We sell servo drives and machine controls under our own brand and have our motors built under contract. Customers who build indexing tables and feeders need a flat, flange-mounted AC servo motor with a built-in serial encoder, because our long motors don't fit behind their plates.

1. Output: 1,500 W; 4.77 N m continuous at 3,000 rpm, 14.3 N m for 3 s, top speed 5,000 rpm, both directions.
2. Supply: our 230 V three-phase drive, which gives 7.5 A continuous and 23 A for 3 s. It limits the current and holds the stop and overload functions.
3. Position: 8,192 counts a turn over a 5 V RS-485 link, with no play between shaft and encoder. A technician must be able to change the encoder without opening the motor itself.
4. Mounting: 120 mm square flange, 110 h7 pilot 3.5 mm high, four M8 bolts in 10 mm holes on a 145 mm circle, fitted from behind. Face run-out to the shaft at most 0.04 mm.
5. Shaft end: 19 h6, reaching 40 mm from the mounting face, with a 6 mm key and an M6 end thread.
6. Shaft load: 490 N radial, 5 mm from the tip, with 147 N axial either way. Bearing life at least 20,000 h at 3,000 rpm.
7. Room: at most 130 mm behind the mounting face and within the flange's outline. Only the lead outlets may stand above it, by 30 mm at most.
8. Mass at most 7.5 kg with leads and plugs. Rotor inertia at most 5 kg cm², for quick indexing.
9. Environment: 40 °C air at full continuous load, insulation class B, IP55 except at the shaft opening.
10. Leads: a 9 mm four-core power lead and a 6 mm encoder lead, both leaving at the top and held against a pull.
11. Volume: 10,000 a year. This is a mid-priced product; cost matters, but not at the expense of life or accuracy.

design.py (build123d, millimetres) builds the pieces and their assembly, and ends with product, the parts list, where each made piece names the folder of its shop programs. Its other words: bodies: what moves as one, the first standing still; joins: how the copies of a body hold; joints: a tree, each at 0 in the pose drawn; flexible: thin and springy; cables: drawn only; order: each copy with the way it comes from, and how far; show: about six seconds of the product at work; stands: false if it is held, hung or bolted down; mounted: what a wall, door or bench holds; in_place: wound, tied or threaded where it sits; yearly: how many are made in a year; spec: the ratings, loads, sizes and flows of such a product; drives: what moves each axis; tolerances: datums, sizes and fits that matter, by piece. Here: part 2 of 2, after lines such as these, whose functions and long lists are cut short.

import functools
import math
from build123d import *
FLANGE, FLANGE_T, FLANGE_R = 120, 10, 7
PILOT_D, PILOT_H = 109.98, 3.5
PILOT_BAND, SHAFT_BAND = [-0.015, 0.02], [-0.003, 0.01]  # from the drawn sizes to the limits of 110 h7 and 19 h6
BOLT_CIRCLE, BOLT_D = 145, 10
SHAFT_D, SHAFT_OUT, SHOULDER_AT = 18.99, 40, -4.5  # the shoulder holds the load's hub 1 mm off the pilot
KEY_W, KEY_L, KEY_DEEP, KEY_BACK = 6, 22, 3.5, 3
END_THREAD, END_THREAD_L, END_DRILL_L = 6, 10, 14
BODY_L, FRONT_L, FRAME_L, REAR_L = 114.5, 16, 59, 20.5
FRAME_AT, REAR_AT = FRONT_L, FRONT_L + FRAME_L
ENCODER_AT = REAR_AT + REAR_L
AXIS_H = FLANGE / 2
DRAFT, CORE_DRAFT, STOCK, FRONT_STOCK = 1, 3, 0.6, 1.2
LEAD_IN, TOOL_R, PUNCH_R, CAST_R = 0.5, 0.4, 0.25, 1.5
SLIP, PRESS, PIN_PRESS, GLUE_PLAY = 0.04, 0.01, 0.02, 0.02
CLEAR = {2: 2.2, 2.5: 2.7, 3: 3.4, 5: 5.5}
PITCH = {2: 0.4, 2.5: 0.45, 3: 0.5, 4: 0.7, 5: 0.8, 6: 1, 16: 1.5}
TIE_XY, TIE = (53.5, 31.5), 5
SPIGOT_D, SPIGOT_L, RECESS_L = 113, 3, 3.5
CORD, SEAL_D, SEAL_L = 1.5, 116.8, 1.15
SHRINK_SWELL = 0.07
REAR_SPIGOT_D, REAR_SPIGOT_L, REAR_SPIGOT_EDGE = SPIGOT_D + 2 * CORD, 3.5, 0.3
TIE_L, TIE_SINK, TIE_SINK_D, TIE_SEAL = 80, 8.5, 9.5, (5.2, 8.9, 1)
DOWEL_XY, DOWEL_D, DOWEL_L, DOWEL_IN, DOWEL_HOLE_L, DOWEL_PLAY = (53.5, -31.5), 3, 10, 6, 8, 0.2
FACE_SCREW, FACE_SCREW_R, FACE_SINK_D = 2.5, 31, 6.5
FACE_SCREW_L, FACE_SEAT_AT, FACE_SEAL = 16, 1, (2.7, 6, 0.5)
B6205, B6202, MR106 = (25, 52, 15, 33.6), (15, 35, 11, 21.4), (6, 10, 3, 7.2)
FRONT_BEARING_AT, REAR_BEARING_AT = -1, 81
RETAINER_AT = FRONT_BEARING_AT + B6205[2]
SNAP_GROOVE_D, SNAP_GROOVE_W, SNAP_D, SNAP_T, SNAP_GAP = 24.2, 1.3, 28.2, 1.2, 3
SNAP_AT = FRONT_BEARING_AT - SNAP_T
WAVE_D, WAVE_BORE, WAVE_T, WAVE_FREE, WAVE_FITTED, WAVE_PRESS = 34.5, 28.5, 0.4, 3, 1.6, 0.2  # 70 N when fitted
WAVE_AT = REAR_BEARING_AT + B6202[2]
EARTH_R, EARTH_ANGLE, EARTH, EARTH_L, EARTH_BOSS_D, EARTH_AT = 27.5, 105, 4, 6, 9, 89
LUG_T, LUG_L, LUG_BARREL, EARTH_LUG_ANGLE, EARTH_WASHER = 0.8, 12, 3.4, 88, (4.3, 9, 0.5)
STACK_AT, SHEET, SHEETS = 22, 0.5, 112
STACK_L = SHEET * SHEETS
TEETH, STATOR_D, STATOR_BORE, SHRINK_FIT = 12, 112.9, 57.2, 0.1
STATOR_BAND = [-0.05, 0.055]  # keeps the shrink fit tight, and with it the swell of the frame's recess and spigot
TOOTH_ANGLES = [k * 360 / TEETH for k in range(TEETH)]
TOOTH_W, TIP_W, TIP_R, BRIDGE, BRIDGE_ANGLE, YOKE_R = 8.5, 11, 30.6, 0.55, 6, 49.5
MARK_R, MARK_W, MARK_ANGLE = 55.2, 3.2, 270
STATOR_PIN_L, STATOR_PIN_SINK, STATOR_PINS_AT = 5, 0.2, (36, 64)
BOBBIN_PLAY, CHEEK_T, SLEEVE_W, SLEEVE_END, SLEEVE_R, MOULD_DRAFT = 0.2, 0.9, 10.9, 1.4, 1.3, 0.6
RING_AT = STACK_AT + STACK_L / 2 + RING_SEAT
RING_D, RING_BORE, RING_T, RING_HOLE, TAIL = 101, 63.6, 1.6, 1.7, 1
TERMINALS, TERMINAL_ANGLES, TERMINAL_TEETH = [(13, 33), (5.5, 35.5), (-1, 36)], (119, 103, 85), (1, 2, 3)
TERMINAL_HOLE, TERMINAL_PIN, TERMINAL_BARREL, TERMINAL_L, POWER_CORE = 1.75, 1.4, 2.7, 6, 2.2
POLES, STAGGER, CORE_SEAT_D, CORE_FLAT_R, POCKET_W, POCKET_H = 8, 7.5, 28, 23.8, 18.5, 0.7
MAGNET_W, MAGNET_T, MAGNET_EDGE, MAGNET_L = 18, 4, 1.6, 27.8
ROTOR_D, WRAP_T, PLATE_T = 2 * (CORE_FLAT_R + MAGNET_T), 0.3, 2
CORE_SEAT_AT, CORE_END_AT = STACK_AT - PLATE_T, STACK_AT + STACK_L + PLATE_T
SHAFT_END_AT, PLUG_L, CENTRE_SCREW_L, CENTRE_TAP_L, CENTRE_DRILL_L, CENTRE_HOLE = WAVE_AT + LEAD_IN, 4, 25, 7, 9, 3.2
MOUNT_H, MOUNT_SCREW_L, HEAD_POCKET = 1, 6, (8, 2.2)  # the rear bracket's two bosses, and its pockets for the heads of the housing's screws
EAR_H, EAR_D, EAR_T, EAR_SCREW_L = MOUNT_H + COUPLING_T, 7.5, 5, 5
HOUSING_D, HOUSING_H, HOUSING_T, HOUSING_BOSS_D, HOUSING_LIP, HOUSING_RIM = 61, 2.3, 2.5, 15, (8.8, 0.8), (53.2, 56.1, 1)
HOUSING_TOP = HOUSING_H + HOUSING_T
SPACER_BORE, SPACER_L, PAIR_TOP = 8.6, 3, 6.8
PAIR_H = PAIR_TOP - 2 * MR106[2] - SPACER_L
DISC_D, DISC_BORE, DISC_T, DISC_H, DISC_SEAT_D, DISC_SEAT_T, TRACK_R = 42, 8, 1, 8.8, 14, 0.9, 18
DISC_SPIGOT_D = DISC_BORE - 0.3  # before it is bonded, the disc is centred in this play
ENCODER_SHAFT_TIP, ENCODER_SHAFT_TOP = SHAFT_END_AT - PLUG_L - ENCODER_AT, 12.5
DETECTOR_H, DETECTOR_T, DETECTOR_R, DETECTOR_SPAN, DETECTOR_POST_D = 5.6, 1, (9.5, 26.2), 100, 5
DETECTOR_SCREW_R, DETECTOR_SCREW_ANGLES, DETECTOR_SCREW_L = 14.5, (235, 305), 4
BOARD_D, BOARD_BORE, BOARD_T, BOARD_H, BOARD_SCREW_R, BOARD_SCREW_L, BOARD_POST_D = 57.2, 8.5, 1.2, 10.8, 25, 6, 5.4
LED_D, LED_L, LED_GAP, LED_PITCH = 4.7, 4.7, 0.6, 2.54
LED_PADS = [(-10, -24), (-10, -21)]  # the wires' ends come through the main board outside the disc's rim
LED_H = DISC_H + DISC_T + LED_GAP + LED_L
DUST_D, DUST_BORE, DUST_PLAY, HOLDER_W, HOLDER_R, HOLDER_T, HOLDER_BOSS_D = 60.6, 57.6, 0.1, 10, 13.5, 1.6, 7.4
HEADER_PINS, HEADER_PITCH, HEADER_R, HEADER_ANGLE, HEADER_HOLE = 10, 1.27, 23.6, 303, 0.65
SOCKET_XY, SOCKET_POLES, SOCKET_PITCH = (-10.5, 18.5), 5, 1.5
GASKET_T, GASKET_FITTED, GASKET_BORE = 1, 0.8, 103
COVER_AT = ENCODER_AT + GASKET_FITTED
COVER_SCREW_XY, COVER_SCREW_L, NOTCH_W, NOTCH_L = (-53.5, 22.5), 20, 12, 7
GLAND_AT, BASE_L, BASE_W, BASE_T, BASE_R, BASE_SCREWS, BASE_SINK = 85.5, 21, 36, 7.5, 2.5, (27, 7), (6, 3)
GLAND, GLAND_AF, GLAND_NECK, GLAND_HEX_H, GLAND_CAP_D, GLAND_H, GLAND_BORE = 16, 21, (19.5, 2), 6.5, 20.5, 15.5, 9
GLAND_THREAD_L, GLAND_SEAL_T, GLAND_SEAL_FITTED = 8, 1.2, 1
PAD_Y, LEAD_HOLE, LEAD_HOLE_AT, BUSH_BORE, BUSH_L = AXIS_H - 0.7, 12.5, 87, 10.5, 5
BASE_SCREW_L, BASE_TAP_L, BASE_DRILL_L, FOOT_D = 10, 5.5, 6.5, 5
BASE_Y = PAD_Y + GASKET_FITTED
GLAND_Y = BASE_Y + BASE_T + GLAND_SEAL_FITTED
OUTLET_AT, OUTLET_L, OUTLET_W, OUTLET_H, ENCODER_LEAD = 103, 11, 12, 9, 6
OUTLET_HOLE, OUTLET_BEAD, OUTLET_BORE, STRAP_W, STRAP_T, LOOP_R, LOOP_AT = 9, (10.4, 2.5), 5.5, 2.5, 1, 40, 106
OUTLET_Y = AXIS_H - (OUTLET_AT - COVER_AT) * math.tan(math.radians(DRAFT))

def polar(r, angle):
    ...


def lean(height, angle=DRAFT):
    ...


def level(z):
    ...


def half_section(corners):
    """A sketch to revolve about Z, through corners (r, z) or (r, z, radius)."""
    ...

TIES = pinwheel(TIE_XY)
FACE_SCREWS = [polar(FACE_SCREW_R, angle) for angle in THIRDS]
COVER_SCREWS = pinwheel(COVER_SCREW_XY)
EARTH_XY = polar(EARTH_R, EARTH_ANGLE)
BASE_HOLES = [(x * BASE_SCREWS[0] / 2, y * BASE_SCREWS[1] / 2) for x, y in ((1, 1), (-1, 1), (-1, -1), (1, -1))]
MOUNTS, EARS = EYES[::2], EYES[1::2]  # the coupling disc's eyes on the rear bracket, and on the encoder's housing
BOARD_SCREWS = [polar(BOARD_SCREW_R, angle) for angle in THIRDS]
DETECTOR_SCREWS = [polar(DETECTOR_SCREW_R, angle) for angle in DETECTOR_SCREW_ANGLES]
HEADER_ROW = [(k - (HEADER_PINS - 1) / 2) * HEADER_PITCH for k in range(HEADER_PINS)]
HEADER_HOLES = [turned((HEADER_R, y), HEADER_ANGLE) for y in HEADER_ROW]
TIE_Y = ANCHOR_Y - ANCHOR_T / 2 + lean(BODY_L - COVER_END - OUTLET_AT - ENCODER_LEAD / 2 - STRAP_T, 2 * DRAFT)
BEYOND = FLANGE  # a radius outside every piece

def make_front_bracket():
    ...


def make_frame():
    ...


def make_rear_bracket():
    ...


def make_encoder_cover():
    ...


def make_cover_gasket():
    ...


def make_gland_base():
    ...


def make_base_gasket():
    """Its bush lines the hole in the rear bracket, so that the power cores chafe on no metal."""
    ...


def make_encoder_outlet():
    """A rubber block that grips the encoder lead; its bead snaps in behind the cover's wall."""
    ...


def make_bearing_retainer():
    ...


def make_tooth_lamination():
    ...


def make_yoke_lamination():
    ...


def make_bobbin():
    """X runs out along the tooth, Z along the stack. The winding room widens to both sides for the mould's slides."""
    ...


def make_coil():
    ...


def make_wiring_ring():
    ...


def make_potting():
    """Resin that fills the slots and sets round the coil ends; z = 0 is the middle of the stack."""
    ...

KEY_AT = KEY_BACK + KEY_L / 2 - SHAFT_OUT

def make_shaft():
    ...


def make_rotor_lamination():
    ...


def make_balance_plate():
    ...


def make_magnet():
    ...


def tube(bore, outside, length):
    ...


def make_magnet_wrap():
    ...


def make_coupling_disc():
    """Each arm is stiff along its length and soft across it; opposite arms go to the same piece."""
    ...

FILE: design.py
@functools.cache
def housing_casting():
    """The encoder housing as it leaves the die, which parts under its plate."""
    (rim_bore, rim_d, rim_h), lip = HOUSING_RIM, HOUSING_LIP[0] / 2
    nose, top = PAIR_H, PAIR_TOP + HOUSING_LIP[1]
    with BuildPart() as casting:
        with BuildSketch(level(HOUSING_H)) as plate:
            Circle(HOUSING_D / 2)
            SlotCenterPoint((0, 0), EARS[0], EAR_D + 2)
            fillet(plate.vertices().filter_by(lambda v: abs(math.hypot(v.X, v.Y) - HOUSING_D / 2) < 0.01), 2)
            # A flat on which the gate is trimmed
            with Locations((0, -DUST_D / 2)):
                Rectangle(HOUSING_D, 1, align=(Align.CENTER, Align.MAX), mode=Mode.SUBTRACT)
        extrude(amount=HOUSING_T, taper=2 * DRAFT)
        # Bearing hub and ears, on both sides of the plate
        for d, places, low, high in ((HOUSING_BOSS_D, [(0, 0)], nose, top), (EAR_D, EARS, EAR_H - STOCK, EAR_H + EAR_T)):
            for start, end in ((HOUSING_H, low), (HOUSING_TOP, high)):
                with BuildSketch(level(start)):
                    with Locations(*places):
                        Circle(d / 2)
                extrude(amount=end - start, taper=CORE_DRAFT)
        # Posts of both boards, and the rim that centres the dust ring
        for d, places, height in ((DETECTOR_POST_D, DETECTOR_SCREWS, DETECTOR_H - HOUSING_TOP), (BOARD_POST_D, BOARD_SCREWS, BOARD_H - HOUSING_TOP)):
            with BuildSketch(level(HOUSING_TOP)):
                with Locations(*places):
                    Circle(d / 2 + lean(height, 2 * DRAFT))
            extrude(amount=height, taper=2 * DRAFT)
        revolve(half_section([(rim_bore / 2, HOUSING_TOP), (rim_d / 2, HOUSING_TOP), (rim_d / 2 - 0.1, HOUSING_TOP + rim_h), (rim_bore / 2 + 0.2, HOUSING_TOP + rim_h)]), Axis.Z)
        # Cored bearing seat
        revolve(half_section([(0, nose), (MR106[1] / 2 - STOCK / 2, nose), (lip - STOCK, top), (0, top)]), Axis.Z, mode=Mode.SUBTRACT)
    return casting.part


def make_encoder_housing():
    seat, lip, hub = (MR106[1] + GLUE_PLAY) / 2, HOUSING_LIP[0] / 2, HOUSING_BOSS_D / 2 + 1
    with BuildPart() as housing:
        add(housing_casting())
        # The ears' feet, and one seat for both bearings
        revolve(half_section([(0, PAIR_H - 1), (BEYOND, PAIR_H - 1), (BEYOND, EAR_H), (hub, EAR_H), (hub, PAIR_H), (seat + 0.3, PAIR_H), (seat, PAIR_H + 0.3),
                              (seat, PAIR_TOP, 0.2), (lip, PAIR_TOP), (lip, BOARD_H), (0, BOARD_H)]), Axis.Z, mode=Mode.SUBTRACT)
        for thread, places in ((3, EARS), (2.5, BOARD_SCREWS), (2, DETECTOR_SCREWS)):
            with Locations(*places):
                Hole(thread / 2)
    return housing.part


def make_encoder_shaft():
    journal, tip, seat, top = (MR106[0] - GLUE_PLAY) / 2, ENCODER_SHAFT_TIP, DISC_H - DISC_SEAT_T, ENCODER_SHAFT_TOP
    spigot = DISC_SPIGOT_D / 2
    with BuildPart() as shaft:
        revolve(half_section([(0, tip), (journal - 0.3, tip), (journal, tip + 0.3), (journal, PAIR_TOP, 0.2), (MR106[3] / 2, PAIR_TOP), (MR106[3] / 2, seat, 0.2),
                              (DISC_SEAT_D / 2, seat), (DISC_SEAT_D / 2, DISC_H), (spigot, DISC_H), (spigot, top - 0.3), (spigot - 0.3, top), (0, top)]), Axis.Z)
        Hole(CENTRE_HOLE / 2)
    return shaft.part


def make_bearing_spacer():
    """Stands between the outer rings only, so that the inner rings can be drawn toward each other."""
    return tube(SPACER_BORE, MR106[1] - SLIP, SPACER_L)


def make_code_disc():
    return tube(DISC_BORE, DISC_D, DISC_T)


def make_dust_ring():
    """Closes the disc's chamber round the main board and holds the light source over the track. Its ledge stays just under the board, which rests on the housing's posts."""
    ledge, top = BOARD_H - HOUSING_TOP - DUST_PLAY, BOARD_H + BOARD_T - HOUSING_TOP
    pilot, bore, outside = (HOUSING_RIM[1] + DUST_PLAY) / 2, DUST_BORE / 2, DUST_D / 2
    with BuildPart() as ring:
        revolve(half_section([(pilot + 0.3, 0), (outside, 0), (outside - lean(top), top), (bore, top), (bore, ledge), (pilot - lean(ledge, MOULD_DRAFT), ledge), (pilot, 0.3)]), Axis.Z)
        with BuildSketch(level(top)):
            with Locations((0, -HOLDER_R - bore / 2)):
                RectangleRounded(HOLDER_W, bore, 1)
            Circle(bore + LEAD_IN, mode=Mode.INTERSECT)
        extrude(amount=-HOLDER_T)
        with BuildSketch(level(top)):
            with Locations((0, -TRACK_R)):
                Circle(HOLDER_BOSS_D / 2)
        extrude(amount=LED_H - HOUSING_TOP - top, taper=DRAFT)
        with Locations((0, -TRACK_R)):
            Hole(LED_D / 2 + 0.05)
    return ring.part


def make_main_board():
    with BuildPart() as board:
        with BuildSketch():
            Circle(BOARD_D / 2)
            with Locations((0, -HOLDER_R - BOARD_D / 2)):
                RectangleRounded(HOLDER_W + 0.4, BOARD_D + 0.4, 1, mode=Mode.SUBTRACT)
        extrude(amount=BOARD_T)
        Hole(BOARD_BORE / 2)
        with Locations(*BOARD_SCREWS):
            Hole(CLEAR[2.5] / 2)
        with Locations(*HEADER_HOLES):
            Hole(HEADER_HOLE / 2)
    return board.part


def make_detector_board():
    with BuildPart() as board:
        with BuildSketch() as sector:
            Polygon((0, 0), polar(BEYOND, 270 - DETECTOR_SPAN / 2), polar(BEYOND, 270 + DETECTOR_SPAN / 2), align=None)
            Circle(DETECTOR_R[1], mode=Mode.INTERSECT)
            Circle(DETECTOR_R[0], mode=Mode.SUBTRACT)
            fillet(sector.vertices(), 1)
        extrude(amount=DETECTOR_T)
        with Locations(*DETECTOR_SCREWS):
            Hole(CLEAR[2] / 2)
        with Locations(*HEADER_HOLES):
            Hole(HEADER_HOLE / 2)
    return board.part


# ---------------------------------------------------------------- bought parts, to their catalogue sizes

ON_BASE = (Align.CENTER, Align.CENTER, Align.MIN)


def raceway(r, bore, width, ring):
    """The groove in which the row of balls holds a bearing's two rings together."""
    deep, half = (ring - bore) / 5, width / 4
    return [(r, width / 2 - half), (r - deep, width / 2 - half / 3), (r - deep, width / 2 + half / 3), (r, width / 2 + half)]


def make_inner_ring(bore, outside, width, ring):
    edge = min(LEAD_IN, bore / 40)
    with BuildPart() as part:
        revolve(half_section([(bore / 2, edge), (bore / 2 + edge, 0), (ring / 2, 0), *raceway(ring / 2, bore, width, ring), (ring / 2, width),
                              (bore / 2 + edge, width), (bore / 2, width - edge)]), Axis.Z)
    return part.part


def make_outer_ring(bore, outside, width, ring):
    """With its balls and seals, which lie a little below the ring's faces."""
    edge, land, inside = min(LEAD_IN, bore / 40), outside / 2 - (outside - bore) / 6, ring / 2 + 0.02
    with BuildPart() as part:
        revolve(half_section([(inside, 0.3), (land, 0.3), (land, 0), (outside / 2 - edge, 0), (outside / 2, edge), (outside / 2, width - edge),
                              (outside / 2 - edge, width), (land, width), (land, width - 0.3), (inside, width - 0.3),
                              *reversed(raceway(inside, bore, width, ring))]), Axis.Z)
    return part.part


def make_wave_spring():
    """Three waves, drawn a little higher than the gap that they press in."""
    swing, width = (WAVE_FITTED + WAVE_PRESS - WAVE_T) / 2, (WAVE_D - WAVE_BORE) / 2
    with BuildPart() as spring:
        for start in (0, 180):
            for angle in range(start, start + 181, 10):
                middle = (*polar((WAVE_D + WAVE_BORE) / 4, angle), WAVE_FITTED / 2 + swing * math.cos(math.radians(3 * angle)))
                with BuildSketch(Plane(middle, x_dir=(*polar(1, angle), 0), z_dir=(*polar(1, angle + 90), 0))):
                    Rectangle(width, WAVE_T)
            loft()
    return spring.part


def make_snap_ring():
    with BuildPart() as ring:
        add(tube(SNAP_GROOVE_D, SNAP_D, SNAP_T))
        with Locations((SNAP_D / 2, 0)):
            Box(SNAP_D / 2, SNAP_GAP, SNAP_T, align=ON_BASE, mode=Mode.SUBTRACT)
    return ring.part


def make_o_ring():
    with BuildPart() as ring:
        Torus((SPIGOT_D + CORD) / 2, CORD / 2)
    return ring.part


def make_washer(bore, outside, thickness):
    """A sealing ring, or a spring washer that its screw has pressed flat."""
    return tube(bore, outside, thickness)


def make_lead_tie():
    """A cable tie, drawn tight round the encoder lead and cut short."""
    with BuildPart() as tie:
        Cylinder(ENCODER_LEAD / 2 + STRAP_T, STRAP_W, align=(Align.CENTER, Align.CENTER, Align.MAX))
        Box(ENCODER_LEAD / 2 + 4, 4.6, 4.6, align=(Align.MAX, Align.CENTER, Align.MAX))
        Hole(ENCODER_LEAD / 2)
    return tie.part


def make_key():
    with BuildPart() as key:
        with BuildSketch():
            SlotOverall(KEY_L, KEY_W)
        extrude(amount=KEY_W)
        chamfer(key.edges().filter_by(Plane.XY), 0.25)
    return key.part


def make_dowel(length=DOWEL_L):
    with BuildPart() as dowel:
        Cylinder(DOWEL_D / 2, length, align=ON_BASE)
        chamfer(dowel.edges().filter_by(GeomType.CIRCLE), 0.3)
    return dowel.part


def make_cap_screw(d, length):
    head, key = {3: (5.5, 2.5), 5: (8.5, 4)}[d]
    with BuildPart() as screw:
        revolve(half_section([(0, -length), (0.38 * d, -length), (d / 2, 0.12 * d - length), (d / 2, 0), (head / 2, 0), (head / 2, 0.9 * d), (0.45 * head, d), (0, d)]), Axis.Z)
        with BuildSketch(level(d)):
            RegularPolygon(key / 2, 6, major_radius=False)
        extrude(amount=-0.55 * d, mode=Mode.SUBTRACT)
    return screw.part


def make_pan_screw(d, length):
    head, high = {2: (4, 1.6), 2.5: (5, 2.1), 3: (5.6, 2.4), 4: (8, 3.1)}[d]
    with BuildPart() as screw:
        revolve(half_section([(0, -length), (0.38 * d, -length), (d / 2, 0.12 * d - length), (d / 2, 0), (head / 2, 0), (head / 2, high, 0.55 * high), (0, high)]), Axis.Z)
        with BuildSketch(level(high)):
            Rectangle(0.5 * head, 0.12 * head)
            Rectangle(0.12 * head, 0.5 * head)
        extrude(amount=-0.6 * high, mode=Mode.SUBTRACT)
    return screw.part


def make_cable_gland():
    neck, neck_h = GLAND_NECK[0] / 2, GLAND_NECK[1]
    hex_top = neck_h + GLAND_HEX_H
    with BuildPart() as gland:
        with BuildSketch(level(neck_h)):
            RegularPolygon(GLAND_AF / 2, 6, major_radius=False)
        extrude(amount=GLAND_HEX_H)
        revolve(half_section([(GLAND_AF / 2, hex_top), (GLAND_AF, hex_top - GLAND_AF / 3), (GLAND_AF, hex_top)]), Axis.Z, mode=Mode.SUBTRACT)
        revolve(half_section([(0, -GLAND_THREAD_L), (GLAND / 2, -GLAND_THREAD_L), (GLAND / 2, 0), (neck, 0), (neck, neck_h), (GLAND_CAP_D / 2, neck_h),
                              (GLAND_CAP_D / 2, GLAND_H, 2), (0, GLAND_H)]), Axis.Z)
        # Grip notches round the cap nut's crown
        with BuildSketch(level(GLAND_H)):
            with PolarLocations(GLAND_CAP_D / 2, 6):
                RectangleRounded(5, 3, 1)
        extrude(amount=-3.5, mode=Mode.SUBTRACT)
        with Locations((0, 0, GLAND_H)):
            CounterBoreHole(GLAND_BORE / 2, GLAND_BORE / 2 + 1.5, 1.5)
    return gland.part


def make_earth_lug():
    with BuildPart() as lug:
        with BuildSketch():
            Circle(EARTH)
            with Locations((LUG_L / 3, 0)):
                Rectangle(LUG_L / 2, LUG_BARREL - 0.4)
            Circle(EARTH / 2 + 0.15, mode=Mode.SUBTRACT)
        extrude(amount=LUG_T)
        with BuildSketch(Plane.YZ.offset(LUG_L / 2)):
            with Locations((0, LUG_BARREL / 2)):
                Circle(LUG_BARREL / 2)
                Circle(LUG_BARREL / 2 - 0.55, mode=Mode.SUBTRACT)
        extrude(amount=LUG_L / 2)
    return lug.part


def make_phase_terminal():
    """A crimp barrel that lies along +X on the board, with a solder pin at right angles."""
    foot = TERMINAL_BARREL / 2
    with BuildPart() as terminal:
        with BuildSketch():
            Circle(foot)
            Rectangle(TERMINAL_L, TERMINAL_PIN, align=(Align.MIN, Align.CENTER))
        extrude(amount=foot - POWER_CORE / 2 - 0.05)
        Cylinder(TERMINAL_PIN / 2, RING_T, align=(Align.CENTER, Align.CENTER, Align.MAX))
        with BuildSketch(Plane.YZ.offset(TERMINAL_L)):
            with Locations((0, foot + 0.02)):
                Circle(foot)
                Circle(POWER_CORE / 2, mode=Mode.SUBTRACT)
        extrude(amount=foot - TERMINAL_L)
    return terminal.part


def make_light_source():
    """A TO-46 can, whose rim bears on z = 0 and whose lens looks down."""
    with BuildPart() as led:
        revolve(half_section([(0, -LED_L), (LED_D / 2, -LED_L, 1.2), (LED_D / 2, 0), (2.7, 0), (2.7, 0.3), (0, 0.3)]), Axis.Z)
        with GridLocations(0, LED_PITCH, 1, 2):
            Cylinder(0.23, 1, align=ON_BASE)
    return led.part


def make_photodetector():
    with BuildPart() as chip:
        Box(3.9, 4.9, 1.6, align=ON_BASE)
        with GridLocations(0, 1, 1, HEADER_PINS // 2):
            Box(6, 0.4, 0.3, align=ON_BASE)
    return chip.part


def make_board_header():
    with BuildPart() as header:
        Box(2.1, HEADER_PINS * HEADER_PITCH, 1.5, align=ON_BASE)
        with Locations(*[(0, y, -DETECTOR_T - 0.4) for y in HEADER_ROW]):
            Cylinder(0.25, BOARD_H + BOARD_T - DETECTOR_H + 1, align=ON_BASE)
    return header.part


def make_encoder_socket():
    """Molex Pico-Lock, side entry; the mouth looks to +Y, and a rib off the middle keys the plug."""
    with BuildPart() as socket:
        Box(11.25, 6.1, 2, align=ON_BASE)
        with Locations((0, 0.8, 0.26)):
            Box(8.58, 4.5, 1.48, align=ON_BASE, mode=Mode.SUBTRACT)
        with Locations((4.05, 0.8, 0.26)):
            Box(0.5, 4.5, 0.6, align=ON_BASE)
    return socket.part


def make_encoder_plug():
    with BuildPart() as plug:
        with Locations((0, 1.55, 0.25)):
            Box(8.6, 6, 1.5, align=ON_BASE)
        with Locations((4.05, 0.8, 0.25)):
            Box(0.6, 4.5, 0.65, align=ON_BASE, mode=Mode.SUBTRACT)
        with Locations((0, 3.8, 0.1)):
            Box(9.6, 1.5, 1.9, align=ON_BASE)
    return plug.part


# ---------------------------------------------------------------- assembly

def at(station, place=(0, 0), angle=0):
    """On the motor axis, or at a place beside it, with Z to the rear."""
    return Pos(0, 0, AXIS_H) * Plane.YZ.location * Pos(*place, station) * Rot(0, 0, angle)


def on_top(station, height, place=(0, 0)):
    """Above the motor axis, with Z up and X across the motor."""
    return Pos(station, 0, AXIS_H + height) * Rot(0, 0, 90) * Pos(*place)


OVER = Rot(180, 0, 0)
SHEETS_AT = [STACK_AT + k * SHEET for k in range(SHEETS)]
POLE_PLACES = [at(STACK_AT + STACK_L / 2, polar(TIP_R, angle), angle) for angle in TOOTH_ANGLES]
MAGNET_ROWS = [(STACK_AT + (row + 0.5) * STACK_L / 2 - MAGNET_L / 2, k * 360 / POLES + (0.5 - row) * STAGGER) for row in (0, 1) for k in range(POLES)]
PAIR_AT = [ENCODER_AT + PAIR_H + k * (MR106[2] + SPACER_L) for k in (0, 1)]
BOARD_TOP_AT, DETECTOR_TOP_AT = ENCODER_AT + BOARD_H + BOARD_T, ENCODER_AT + DETECTOR_H + DETECTOR_T

if __name__ == "__main__":
    tooth_sheet, yoke_sheet, rotor_sheet = make_tooth_lamination(), make_yoke_lamination(), make_rotor_lamination()
    bobbin, coil, magnet, plate = make_bobbin(), make_coil(), make_magnet(), make_balance_plate()
    o_ring, dowel = make_o_ring(), make_dowel()
    assembly = Compound(children=[
        at(0) * make_front_bracket(),  # Front bracket-1
        at(FRAME_AT) * make_frame(),  # Frame-1
        at(REAR_AT) * make_rear_bracket(),  # Rear bracket-1
        at(COVER_AT) * make_encoder_cover(),  # Encoder cover-1
        at((ENCODER_AT + COVER_AT - GASKET_T) / 2) * make_cover_gasket(),  # Cover gasket-1
        *[at(z + SEAL_L / 2) * o_ring for z in (FRAME_AT, REAR_AT + REAR_SPIGOT_L)],  # Frame seal
        at(FRAME_AT - DOWEL_IN, DOWEL_XY) * dowel,  # Dowel-1
        at(REAR_AT - DOWEL_IN, DOWEL_XY) * dowel,  # Dowel-2
        *[at(z, polar(AXIS_H - STATOR_PIN_SINK - STATOR_PIN_L, MARK_ANGLE), MARK_ANGLE) * Rot(0, 90, 0) * make_dowel(STATOR_PIN_L) for z in STATOR_PINS_AT],  # Stator pin
        *[at(ENCODER_AT - TIE_SINK, place) * make_washer(*TIE_SEAL) for place in TIES],  # Tie seal
        *[at(ENCODER_AT - TIE_SINK + TIE_SEAL[2], place) * make_cap_screw(TIE, TIE_L) for place in TIES],  # Tie screw
        *[at(BODY_L - NOTCH_L, place) * make_cap_screw(3, COVER_SCREW_L) for place in COVER_SCREWS],  # Cover screw
        on_top(GLAND_AT, (PAD_Y + BASE_Y - GASKET_T) / 2) * make_base_gasket(),  # Base gasket-1
        on_top(GLAND_AT, BASE_Y) * make_gland_base(),  # Gland base-1
        on_top(GLAND_AT, (BASE_Y + BASE_T + GLAND_Y - GLAND_SEAL_T) / 2) * make_washer(GLAND, GLAND_NECK[0], GLAND_SEAL_T),  # Gland seal-1
        on_top(GLAND_AT, GLAND_Y) * make_cable_gland(),  # Cable gland-1
        *[on_top(GLAND_AT, BASE_Y + BASE_T - BASE_SINK[1], place) * make_pan_screw(3, BASE_SCREW_L) for place in BASE_HOLES],  # Base screw
        on_top(OUTLET_AT, OUTLET_Y) * make_encoder_outlet(),  # Encoder outlet-1
        on_top(OUTLET_AT, TIE_Y) * make_lead_tie(),  # Lead tie-1
        at(EARTH_AT - LUG_T, EARTH_XY, EARTH_LUG_ANGLE) * make_earth_lug(),  # Earth lug-1
        at(EARTH_AT - LUG_T - EARTH_WASHER[2], EARTH_XY) * make_washer(*EARTH_WASHER),  # Earth washer-1
        at(EARTH_AT - LUG_T - EARTH_WASHER[2], EARTH_XY) * OVER * make_pan_screw(EARTH, EARTH_L),  # Earth screw-1
        *[at(z) * tooth_sheet for z in SHEETS_AT],  # Tooth lamination
        *[at(z) * yoke_sheet for z in SHEETS_AT],  # Yoke lamination
        *[place * bobbin for place in POLE_PLACES],  # Bobbin
        *[place * coil for place in POLE_PLACES],  # Coil
        at(STACK_AT + STACK_L / 2) * make_potting(),  # Potting-1
        at(RING_AT) * make_wiring_ring(),  # Wiring ring-1
        *[at(RING_AT + RING_T, place, angle) * make_phase_terminal() for place, angle in zip(TERMINALS, TERMINAL_ANGLES)],  # Phase terminal
        at(0) * make_shaft(),  # Shaft-1
        at(KEY_AT, (SHAFT_D / 2 - KEY_DEEP, 0)) * Rot(0, 90, 0) * make_key(),  # Key-1
        *[at(z) * rotor_sheet for z in SHEETS_AT[:SHEETS // 2]],  # Rotor lamination
        *[at(z + SHEET) * OVER * rotor_sheet for z in SHEETS_AT[SHEETS // 2:]],  # Rotor lamination
        *[at(z) * plate for z in (CORE_SEAT_AT, CORE_END_AT - PLATE_T)],  # Balance plate
        *[at(z, polar(CORE_FLAT_R, angle), angle) * magnet for z, angle in MAGNET_ROWS],  # Magnet
        at(CORE_SEAT_AT) * make_magnet_wrap(),  # Magnet wrap-1
        at(FRONT_BEARING_AT) * make_inner_ring(*B6205),  # Front bearing inner-1
        at(FRONT_BEARING_AT) * make_outer_ring(*B6205),  # Front bearing outer-1
        at(SNAP_AT) * make_snap_ring(),  # Snap ring-1
        at(RETAINER_AT) * make_bearing_retainer(),  # Bearing retainer-1
        *[at(FACE_SEAT_AT - FACE_SEAL[2], place) * make_washer(*FACE_SEAL) for place in FACE_SCREWS],  # Retainer seal
        *[at(FACE_SEAT_AT - FACE_SEAL[2], place) * OVER * make_pan_screw(FACE_SCREW, FACE_SCREW_L) for place in FACE_SCREWS],  # Retainer screw
        at(REAR_BEARING_AT) * make_inner_ring(*B6202),  # Rear bearing inner-1
        at(REAR_BEARING_AT) * make_outer_ring(*B6202),  # Rear bearing outer-1
        at(WAVE_AT) * make_wave_spring(),  # Wave spring-1
        at(ENCODER_AT + MOUNT_H) * make_coupling_disc(),  # Coupling disc-1
        at(ENCODER_AT) * make_encoder_housing(),  # Encoder housing-1
        *[at(ENCODER_AT + EAR_H, place) * make_pan_screw(3, MOUNT_SCREW_L) for place in MOUNTS],  # Encoder screw
        *[at(ENCODER_AT + MOUNT_H, place) * OVER * make_pan_screw(3, EAR_SCREW_L) for place in EARS],  # Ear screw
        *[at(z) * make_inner_ring(*MR106) for z in PAIR_AT],  # Encoder bearing inner
        *[at(z) * make_outer_ring(*MR106) for z in PAIR_AT],  # Encoder bearing outer
        at(PAIR_AT[0] + MR106[2]) * make_bearing_spacer(),  # Bearing spacer-1
        at(ENCODER_AT) * make_encoder_shaft(),  # Encoder shaft-1
        at(ENCODER_AT + ENCODER_SHAFT_TOP) * make_cap_screw(3, CENTRE_SCREW_L),  # Centre screw-1
        at(ENCODER_AT + DISC_H) * make_code_disc(),  # Code disc-1
        at(ENCODER_AT + DETECTOR_H) * make_detector_board(),  # Detector board-1
        at(DETECTOR_TOP_AT, (0, -TRACK_R)) * make_photodetector(),  # Photodetector-1
        at(DETECTOR_TOP_AT, polar(HEADER_R, HEADER_ANGLE), HEADER_ANGLE) * make_board_header(),  # Board header-1
        *[at(DETECTOR_TOP_AT, place) * make_pan_screw(2, DETECTOR_SCREW_L) for place in DETECTOR_SCREWS],  # Detector screw
        at(ENCODER_AT + HOUSING_TOP) * make_dust_ring(),  # Dust ring-1
        at(ENCODER_AT + LED_H, (0, -TRACK_R)) * make_light_source(),  # Light source-1
        at(ENCODER_AT + BOARD_H) * make_main_board(),  # Main board-1
        *[at(BOARD_TOP_AT, place) * make_pan_screw(2.5, BOARD_SCREW_L) for place in BOARD_SCREWS],  # Board screw
        at(BOARD_TOP_AT, SOCKET_XY) * make_encoder_socket(),  # Encoder socket-1
        at(BOARD_TOP_AT, SOCKET_XY) * make_encoder_plug(),  # Encoder plug-1
    ])


# ---------------------------------------------------------------- product

def copies(name, count, first=1):
    return [f"{name}-{k}" for k in range(first, first + count)]


def bonded(names):
    """Sheets with bonding varnish, baked into a stack."""
    return [[a, b, "glue"] for a, b in zip(names, names[1:])]


def put(names, way, travel):
    return {"put": [names] if isinstance(names, str) else names, "from": way, "travel": travel}


def stacked(names, travel=3):
    return [put(name, REAR, travel) for name in names]


def outward(angle):
    return [0, *polar(1, angle)]


def way_point(x, y, station, heading):
    """A point of a cable on the fixed link; both in the pieces' axes: across, up, to the rear."""
    return ["stator", [station, x, AXIS_H + y], [heading[2], heading[0], heading[1]]]


def power_core(finish, place, angle, length, station, lane, seat):
    """From its crimp barrel, side by side with the others between the top coil's two ends, and on to its seat (across, to the rear) in the power lead."""
    heading = polar(1, angle)
    barrel = [way_point(place[0] + run * heading[0], place[1] + run * heading[1], station, (*heading, 0)) for run in (length - 3, length)]
    over_rim = way_point(lane, RING_D / 2, station, ((seat[0] - place[0]) / 50, 1, 0))
    return {"d": POWER_CORE, "finish": finish, "through": [*barrel, over_rim, *(way_point(seat[0], y, GLAND_AT + seat[1], (0, 1, 0)) for y in (SHEATH_Y, MOUTH_Y - 0.1))]}


def encoder_core(k, finish):
    """Once round the encoder on the way to its plug, so that the cover can be laid aside before the plug is pulled."""
    across = k - (SOCKET_POLES - 1) / 2
    loop = [way_point(*polar(LOOP_R + 0.9 * across, angle), LOOP_AT, (*polar(1, angle - 90), 0)) for angle in range(65, -221, -57)]
    return {"d": 0.8, "finish": finish, "through": [way_point(0.9 * across, STRIPPED_Y, OUTLET_AT, (0, -1, 0)), *loop,
                                                    way_point(SOCKET_XY[0] + SOCKET_PITCH * across, SOCKET_XY[1] + 4.5, BOARD_TOP_AT + 1, (0, -1, 0))]}


def light_wire(k, finish):
    pin_y, (pad_x, pad_y) = (k - 0.5) * LED_PITCH - TRACK_R, LED_PADS[k]
    over_holder = [way_point(x, pin_y, ENCODER_AT + LED_H + 0.7, (-1, 0, 0)) for x in (0, -LED_D / 2)]
    return {"d": 0.6, "finish": finish, "through": [*over_holder, way_point(pad_x, pad_y, BOARD_TOP_AT + 0.3, (-1, 0, -0.3))]}


FRONT, REAR, UP = [-1, 0, 0], [1, 0, 0], [0, 0, 1]
CORE_AT, SHEATH_Y, MOUTH_Y, STRIPPED_Y = RING_AT + RING_T + TERMINAL_BARREL / 2, GLAND_Y, GLAND_Y + GLAND_H + 0.5, TIE_Y - STRAP_W - 1
CORE_LANES, CORE_SEATS = (4.5, 2, -1, -3), [(2, -1.5), (0, 2.5), (0, -2.5), (-2, 1)]  # U, V, W and earth
TOOTH_SHEETS, YOKE_SHEETS, ROTOR_SHEETS = (copies(name, SHEETS) for name in ("Tooth lamination", "Yoke lamination", "Rotor lamination"))
BOBBINS, COILS, MAGNETS = copies("Bobbin", TEETH), copies("Coil", TEETH), copies("Magnet", 2 * POLES)
BLACK, CORE_STEEL = "black paint", "electrical steel M400-50A"

product = {
    "name": "Flanged AC servo motor, 1,500 W",
    "yearly": 10000,
    "pieces": {
        "Front bracket": {"folder": "front_bracket", "material": "aluminium A356", "finish": "aluminium", "inside": BLACK},
        "Frame": {"folder": "frame", "material": "aluminium 6063-T6", "finish": BLACK},
        "Rear bracket": {"folder": "rear_bracket", "material": "aluminium A380", "finish": BLACK},
        "Encoder cover": {"folder": "encoder_cover", "material": "aluminium A380", "finish": "#333336 paint"},
        "Cover gasket": {"folder": "cover_gasket", "material": "rubber NBR", "finish": "black rubber"},
        "Base gasket": {"folder": "base_gasket", "material": "rubber NBR", "finish": "black rubber"},
        "Gland base": {"folder": "gland_base", "material": "aluminium A380", "finish": BLACK},
        "Encoder outlet": {"folder": "encoder_outlet", "material": "rubber NBR", "finish": "black rubber"},
        "Bearing retainer": {"folder": "bearing_retainer", "material": "structural steel S355", "finish": "zinc steel"},
        "Tooth lamination": {"folder": "tooth_lamination", "material": CORE_STEEL, "finish": "steel"},
        "Yoke lamination": {"folder": "yoke_lamination", "material": CORE_STEEL, "finish": "steel"},
        "Bobbin": {"folder": "bobbin", "material": "PPS-GF40", "finish": "#e6dcbe plastic"},
        "Coil": {"folder": "coil", "material": "copper", "finish": "copper"},
        "Wiring ring": {"folder": "wiring_ring", "material": "FR4", "finish": "green plastic"},
        "Shaft": {"folder": "shaft", "material": "steel C45", "finish": "steel"},
        "Rotor lamination": {"folder": "rotor_lamination", "material": CORE_STEEL, "finish": "steel"},
        "Balance plate": {"folder": "balance_plate", "material": "brass C260", "finish": "brass"},
        "Coupling disc": {"folder": "coupling_disc", "material": "stainless spring steel 301", "finish": "stainless steel", "flexible": True},
        "Encoder housing": {"folder": "encoder_housing", "material": "aluminium A380", "finish": "aluminium"},
        "Encoder shaft": {"folder": "encoder_shaft", "material": "stainless steel 303", "finish": "stainless steel"},
        "Bearing spacer": {"folder": "bearing_spacer", "material": "stainless steel 303", "finish": "stainless steel"},
        "Dust ring": {"folder": "dust_ring", "material": "PBT-GF30", "finish": "black plastic"},
        "Main board": {"folder": "main_board", "material": "FR4", "finish": "green plastic"},
        "Detector board": {"folder": "detector_board", "material": "FR4", "finish": "green plastic"},
        "Magnet": {"bought": f"sintered NdFeB magnet N45SH, bread loaf {MAGNET_W} x {MAGNET_T} x {MAGNET_L}, nickel plated", "material": "steel", "finish": "nickel", "grams": 12.1},
        "Potting": {"bought": "two-part epoxy potting compound, mineral filled, class F", "material": "epoxy", "finish": "#4a4038 plastic", "grams": 129},
        "Magnet wrap": {"bought": "resin-impregnated glass banding tape, 0.3 thick", "material": "glass", "finish": "#d8cfa8 plastic", "grams": 6},
        # Both main bearings are sealed and greased for life; each one's catalogue mass is shared between its two rings
        "Front bearing inner": {"bought": "BEARING 6205", "grams": 36},
        "Front bearing outer": {"bought": "BEARING 6205", "grams": 92},
        "Rear bearing inner": {"bought": "BEARING 6202", "grams": 11},
        "Rear bearing outer": {"bought": "BEARING 6202", "grams": 34},
        "Encoder bearing inner": {"bought": "ball bearing MR106ZZ 6 x 10 x 3", "material": "steel", "finish": "steel", "grams": 0.3},
        "Encoder bearing outer": {"bought": "ball bearing MR106ZZ 6 x 10 x 3", "material": "steel", "finish": "steel", "grams": 0.5},
        "Wave spring": {"bought": f"wave spring washer {WAVE_BORE} x {WAVE_D} x {WAVE_T}, {WAVE_FREE} high when free, for a 35 mm bearing seat", "material": "spring steel",
                        "finish": "blackened steel", "grams": 0.9, "flexible": True},

        "Snap ring": {"bought": f"snap ring SW 25 for shafts, without lugs, {SNAP_T} thick", "material": "spring steel", "finish": "blackened steel", "grams": 1.5, "flexible": True},
        "Gland seal": {"bought": f"sealing washer for an M{GLAND} cable gland, NBR, {GLAND_SEAL_T} thick", "material": "rubber NBR", "finish": "black rubber", "grams": 0.15},
        "Frame seal": {"bought": f"ORING {SPIGOT_D}x{CORD}"},
        "Key": {"bought": f"parallel key DIN 6885 A {KEY_W} x {KEY_W} x {KEY_L}", "material": "steel", "finish": "steel", "grams": 5.8},
        "Dowel": {"bought": f"ISO2338 {DOWEL_D}x{DOWEL_L}"},
        "Stator pin": {"bought": f"parallel pin {DOWEL_D} m6 x {STATOR_PIN_L}", "material": "steel", "finish": "steel", "grams": 0.3},
        "Tie seal": {"bought": "sealing ring DIN 7603 A 5 x 9, aluminium", "material": "aluminium", "finish": "aluminium", "grams": 0.1},
        "Retainer seal": {"bought": "sealing washer 2.7 x 6 x 0.5, soft aluminium", "material": "aluminium", "finish": "aluminium", "grams": 0.03},
        "Earth washer": {"bought": f"DIN137 M{EARTH}"},
        "Lead tie": {"bought": f"cable tie 100 x {STRAP_W}, heat stabilised", "material": "PA6", "finish": "white plastic", "grams": 0.15},
        # The earth screw is locked by its spring washer, all others by thread-locker
        "Tie screw": {"bought": f"ISO4762 M{TIE}x{TIE_L}", "finish": "blackened steel"},
        "Cover screw": {"bought": f"ISO4762 M3x{COVER_SCREW_L}", "finish": "blackened steel"},
        "Base screw": {"bought": f"ISO7045 M3x{BASE_SCREW_L}", "finish": "blackened steel"},
        "Retainer screw": {"bought": f"ISO7045 M{FACE_SCREW}x{FACE_SCREW_L}", "finish": "blackened steel"},
        "Earth screw": {"bought": f"ISO7045 M{EARTH}x{EARTH_L}"},
        "Encoder screw": {"bought": f"ISO7045 M3x{MOUNT_SCREW_L}"},
        "Ear screw": {"bought": f"ISO7045 M3x{EAR_SCREW_L}"},
        "Centre screw": {"bought": f"ISO4762 M3x{CENTRE_SCREW_L}"},
        "Board screw": {"bought": f"ISO7045 M2.5x{BOARD_SCREW_L}"},
        "Detector screw": {"bought": f"ISO7045 M2x{DETECTOR_SCREW_L}"},
        "Earth lug": {"bought": "crimp ring terminal M4, 1.5 mm2, tinned, for the earth core", "material": "copper", "finish": "tin", "grams": 0.6},
        "Phase terminal": {"bought": "crimp terminal with a right-angle solder pin, 1.25 mm2, 15 A, tinned", "material": "copper", "finish": "tin", "grams": 0.1},
        "Cable gland": {"bought": "cable gland M16 x 1.5, IP67, clamps 6 to 10 mm", "material": "PA6", "finish": "black plastic", "grams": 8,
                        "threads": [{"male": True, "d": GLAND, "pitch": PITCH[GLAND], "from": [0, 0, 0], "to": [0, 0, -GLAND_THREAD_L]}]},
        "Code disc": {"bought": "encoder code disc 42 x 8 x 1, chrome on glass, 512 lines with index and pole tracks", "material": "glass", "finish": "clear", "grams": 3.3},
        "Light source": {"bought": f"infrared LED 850 nm, TO-46 with lens, {LED_L} high, 1.6 V 50 mA, rated to 125 C", "material": "steel", "finish": "gold", "grams": 0.3},
        "Photodetector": {"bought": "photodiode array with differential sine and cosine amplifiers, clear SSOP-10, 3.3 V 10 mA, rated to 125 C", "material": "PC", "finish": "clear", "grams": 0.1},
        "Board header": {"bought": "board-to-board connector, pin header with 10 poles, 1.27 mm, 1 A, rated to 125 C", "material": "PA6", "finish": "black plastic", "grams": 0.2},
        "Encoder socket": {"bought": "Molex Pico-Lock 504050-0591 socket, 5 poles, 3 A, rated to 105 C", "material": "PA6", "finish": "#e6dcbe plastic", "grams": 0.1},
        "Encoder plug": {"bought": "Molex Pico-Lock 504051-0501 plug, 5 poles, 3 A, rated to 105 C", "material": "PA6", "finish": "white plastic", "grams": 0.1},
    },
    "bodies": {
        "stator": ["Front bracket-1"],
        "rotor": ["Shaft-1", "Key-1", *ROTOR_SHEETS, *copies("Balance plate", 2), *MAGNETS, "Magnet wrap-1", "Front bearing inner-1", "Rear bearing inner-1",
                  "Snap ring-1", "Encoder shaft-1", "Centre screw-1", *copies("Encoder bearing inner", 2), "Code disc-1"],
    },
    "joins": [
        *bonded(TOOTH_SHEETS), *bonded(YOKE_SHEETS), *bonded(["Balance plate-1", *ROTOR_SHEETS, "Balance plate-2"]),
        # The star stands on a mandrel that guides the yoke; the yoke goes on at 180 deg C with 0.1 of play all round, and epoxy fills the dovetails' flanks
        *[[tooth, yoke, "glue"] for tooth, yoke in zip(TOOTH_SHEETS, YOKE_SHEETS)],
        # The frame is shrunk on at 180 deg C over a coat of class F epoxy. The grip fades toward 100 deg C; to keep the frame on the yoke at 130 deg C the bond bears 2 MPa
        *[[yoke, "Frame-1", join] for yoke in YOKE_SHEETS for join in ("press", "glue")],
        *[[coil, bobbin, "linked"] for coil, bobbin in zip(COILS, BOBBINS)],
        *[["Potting-1", name, "glue"] for name in (*BOBBINS, "Wiring ring-1", "Frame-1")],
        *[[name, "Wiring ring-1", "solder"] for name in (*COILS, *copies("Phase terminal", 3))],
        # Retaining compound takes up the play of the rotor's keyed bore
        *[[name, "Shaft-1", "glue"] for name in (*ROTOR_SHEETS, *copies("Balance plate", 2))],
        *[[magnet, ROTOR_SHEETS[k // POLES * SHEETS // 2 + SHEETS // 4], "glue"] for k, magnet in enumerate(MAGNETS)],
        *[["Magnet wrap-1", name, "glue"] for name in copies("Balance plate", 2)],
        ["Key-1", "Shaft-1", "press"], ["Front bearing inner-1", "Shaft-1", "press"], ["Rear bearing inner-1", "Shaft-1", "press"],
        *[[name, "Frame-1", "press"] for name in copies("Stator pin", 2)],
        ["Dowel-1", "Front bracket-1", "press"], ["Dowel-2", "Frame-1", "press"], ["Snap ring-1", "Shaft-1", "snap"],
        # While the encoder's bearings are bonded, 8 N push the front inner ring toward the rear one, which preloads the pair back to back over its spacer
        *[[name, "Encoder shaft-1", "glue"] for name in copies("Encoder bearing inner", 2)],
        *[[name, "Encoder housing-1", "glue"] for name in copies("Encoder bearing outer", 2)],
        ["Code disc-1", "Encoder shaft-1", "glue"], ["Light source-1", "Dust ring-1", "glue"], ["Dust ring-1", "Encoder housing-1", "glue"],
        ["Photodetector-1", "Detector board-1", "solder"], ["Board header-1", "Detector board-1", "solder"], ["Board header-1", "Main board-1", "solder"],
        ["Encoder socket-1", "Main board-1", "solder"], ["Encoder plug-1", "Encoder socket-1", "press"],
        ["Encoder outlet-1", "Encoder cover-1", "snap"],
    ],
    "joints": [{"name": "shaft", "type": "hinge", "on": "stator", "moves": "rotor", "at": [0, 0, AXIS_H], "axis": REAR}],
    # With hot magnets, 120 turns a phase give 5.1 N m at 7.5 A and 14.3 N m at 23 A; 7.5 A takes 130 V at 3,000 rpm and 220 V at 5,000 rpm
    "drives": [{"joint": "shaft", "by": ["Coil-1", "Magnet-1"], "rated": 4.77, "peak": 14.3, "speed": 30000, "brake": False}],
    # Rails, all from the servo drive in its own cabinet, which also limits the current and holds the stop circuit:
    #   U, V, W   230 V three-phase, 7.5 A rated, 23 A for 3 s: power lead 4 x 1.25 mm2, gland, crimped terminals, wiring ring, four coils in series a phase, star point on the ring
    #   earth     power lead, ring lug, its own screw on bare metal of the rear bracket
    #   5 V, 0 V  0.15 A: encoder lead, plug, main board; from there two wires to the light source, and 3.3 V by the header to the detector board
    #   data      RS-485 pair and shield in the encoder lead, to the drive's encoder input: position, the motor's data and an overheat alarm
    "cables": [
        {"d": GLAND_BORE, "finish": "black rubber", "through": [way_point(0, SHEATH_Y, GLAND_AT, (0, 1, 0)), way_point(0, MOUTH_Y, GLAND_AT, (0, 1, 0))]},
        *[power_core(f"{colour} plastic", place, angle, TERMINAL_L, CORE_AT, lane, seat)
          for colour, place, angle, lane, seat in zip(("red", "white", "blue"), TERMINALS, TERMINAL_ANGLES, CORE_LANES, CORE_SEATS)],
        power_core("#9bc53d plastic", EARTH_XY, EARTH_LUG_ANGLE, LUG_L, EARTH_AT - LUG_T + LUG_BARREL / 2, CORE_LANES[3], CORE_SEATS[3]),
        {"d": ENCODER_LEAD, "finish": "black rubber", "through": [way_point(0, STRIPPED_Y, OUTLET_AT, (0, 1, 0)), way_point(0, OUTLET_Y + OUTLET_H + 0.5, OUTLET_AT, (0, 1, 0))]},
        *[encoder_core(k, f"{colour} plastic") for k, colour in enumerate(("red", "black", "blue", "white", "green"))],
        light_wire(0, "black plastic"), light_wire(1, "red plastic"),
    ],
    "order": [
        {"group": "tooth star", "steps": stacked(TOOTH_SHEETS)},
        {"group": "yoke", "steps": stacked(YOKE_SHEETS)},
        *[{"group": f"pole {k + 1}", "steps": [{"put": [bobbin]}, {"put": [coil], "in_place": "wound"}]} for k, (bobbin, coil) in enumerate(zip(BOBBINS, COILS))],
        {"group": "wiring", "steps": [{"put": ["Wiring ring-1"]}, put(copies("Phase terminal", 3), REAR, 5)]},
        # The ring is soldered on before the resin is poured, from the front
        {"group": "wound stator", "steps": [
            {"put": ["@tooth star"]},
            *[put(f"@pole {k + 1}", outward(angle), 25) for k, angle in enumerate(TOOTH_ANGLES)],
            put("@yoke", FRONT, 70), put("Frame-1", FRONT, 80), put(copies("Stator pin", 2), outward(MARK_ANGLE), 10),
            put("@wiring", REAR, 10), {"put": ["Potting-1"], "in_place": "poured"}, put("Dowel-2", REAR, 12)]},
        {"group": "rotor", "steps": [
            {"put": ["Shaft-1"]}, *stacked(["Balance plate-1", *ROTOR_SHEETS, "Balance plate-2"], 80),
            *[put(magnet, outward(angle), 10) for magnet, (_, angle) in zip(MAGNETS, MAGNET_ROWS)],
            {"put": ["Magnet wrap-1"], "in_place": "wound"},
            put(["Rear bearing inner-1", "Rear bearing outer-1"], REAR, 20)]},
        {"group": "rear end", "steps": [
            {"put": ["Rear bracket-1"]}, put("Earth lug-1", FRONT, 20), put("Earth washer-1", FRONT, 20), put("Earth screw-1", FRONT, 25),
            put("Wave spring-1", FRONT, 25), put("Frame seal-2", FRONT, 10)]},
        {"group": "detector", "steps": [{"put": ["Detector board-1"]}, put("Photodetector-1", REAR, 5), put("Board header-1", REAR, 10)]},
        {"group": "signal board", "steps": [{"put": ["Main board-1"]}, put("Encoder socket-1", REAR, 5)]},
        # The encoder is built and later changed as one unit. It goes on at any angle; its offset to the magnets is then measured and stored in it
        {"group": "encoder", "steps": [
            {"put": ["Encoder housing-1"]}, put(["Encoder bearing inner-2", "Encoder bearing outer-2"], FRONT, 15), put("Bearing spacer-1", FRONT, 15),
            put(["Encoder bearing inner-1", "Encoder bearing outer-1"], FRONT, 15), put("Encoder shaft-1", REAR, 20),
            put("Coupling disc-1", FRONT, 15), put(copies("Ear screw", 2), FRONT, 15),
            put("@detector", REAR, 15), put(copies("Detector screw", 2), REAR, 15), put("Code disc-1", REAR, 10),
            put("Dust ring-1", REAR, 15), put("Light source-1", REAR, 10), put("@signal board", REAR, 10), put(copies("Board screw", 3), REAR, 20)]},
        {"group": "cover", "steps": [{"put": ["Encoder cover-1"]}, put("Encoder outlet-1", UP, 10), {"put": ["Lead tie-1"], "in_place": "tied"}]},
        {"put": ["Front bracket-1"]}, put("Dowel-1", REAR, 12), put("Frame seal-1", REAR, 10),
        # The front bearing is clamped in the open bracket; a sleeve through the shaft hole then backs its inner ring while the rotor is pressed in
        put(["Front bearing inner-1", "Front bearing outer-1"], REAR, 25), put("Bearing retainer-1", REAR, 10),
        put(copies("Retainer seal", 3), FRONT, 10), put(copies("Retainer screw", 3), FRONT, 25), put("@rotor", REAR, 70), put("Snap ring-1", FRONT, 45),
        put("@wound stator", REAR, 90), put("@rear end", REAR, 25), put(copies("Tie seal", 4), REAR, 15), put(copies("Tie screw", 4), REAR, 95),
        put("Base gasket-1", UP, 10), put("Gland base-1", UP, 10), put(copies("Base screw", 4), UP, 25), put("Gland seal-1", UP, 5), put("Cable gland-1", UP, 10),
        put("@encoder", REAR, 15), put("Centre screw-1", REAR, 30), put(copies("Encoder screw", 2), REAR, 20), put("Encoder plug-1", UP, 10),
        put("Cover gasket-1", REAR, 20), put("@cover", REAR, 25), put(copies("Cover screw", 4), REAR, 30),
        put("Key-1", outward(0), 10),
    ],
    "show": [{"move": {"shaft": 90}, "seconds": 0.6}, {"move": {"shaft": 180}, "seconds": 0.6}, {"move": {"shaft": 270}, "seconds": 0.6},
             {"move": {"shaft": 0}, "seconds": 1.2}, {"move": {"shaft": 1080}, "seconds": 3, "steady": True}],
    # The spigots and bearing seats keep the shaft square to the mounting face; their sizes are drawn in the middle of these bands
    # The pilot and the shaft's end keep the limits of the standard 120 frame
    "tolerances": {
        "Front bracket": {"features": [{"at": [SPIGOT_D / 2, 0, FRONT_L + SPIGOT_L / 2], "size": "js7"}, {"at": [0, 0, FRONT_BEARING_AT + B6205[2] / 2], "size": "JS6"},
                                       {"at": [PILOT_D / 2, 0, -PILOT_H / 2], "size": PILOT_BAND, "position": 0.03}]},
        "Shaft": {"features": [{"at": [-SHAFT_D / 2, 0, KEY_AT], "size": SHAFT_BAND}]},
        "Yoke lamination": {"features": [{"at": [STATOR_D / 2, 0, SHEET / 2], "size": STATOR_BAND}]},
        "Frame": {"features": [{"at": [0, 0, (SEAL_L + RECESS_L) / 2], "size": "JS7", "position": 0.03}, {"at": [0, 0, FRAME_L / 2], "size": "JS7"},
                               {"at": [(REAR_SPIGOT_D - SHRINK_SWELL) / 2, 0, FRAME_L + REAR_SPIGOT_L / 2], "size": "js7"}]},
        "Rear bracket": {"features": [{"at": [REAR_SPIGOT_D / 2, 0, REAR_SPIGOT_L / 2], "size": "JS7"}, {"at": [0, 0, REAR_BEARING_AT + B6202[2] / 2 - REAR_AT], "size": "JS6"}]},
    },
    "stands": False,
    "mounted": ["Front bracket-1"],
    "spec": {
        "size": [BODY_L + SHAFT_OUT, FLANGE, None], "grams": 6600, "volts": 230, "watts": 1500, "ip": 55,
        "mates": [["Front bracket-1", f"PCD {BOLT_CIRCLE}"], ["Shaft-1", f"M{END_THREAD}"]],
        "loads": [{"on": "Shaft-1", "newtons": 490, "way": [0, 0, -1], "at": [5 - SHAFT_OUT, 0, AXIS_H]},
                  {"on": "Shaft-1", "newtons": 147, "way": REAR, "at": [-SHAFT_OUT, 0, AXIS_H]}, {"joint": "shaft", "newton_metres": 14.3}],
    },
}
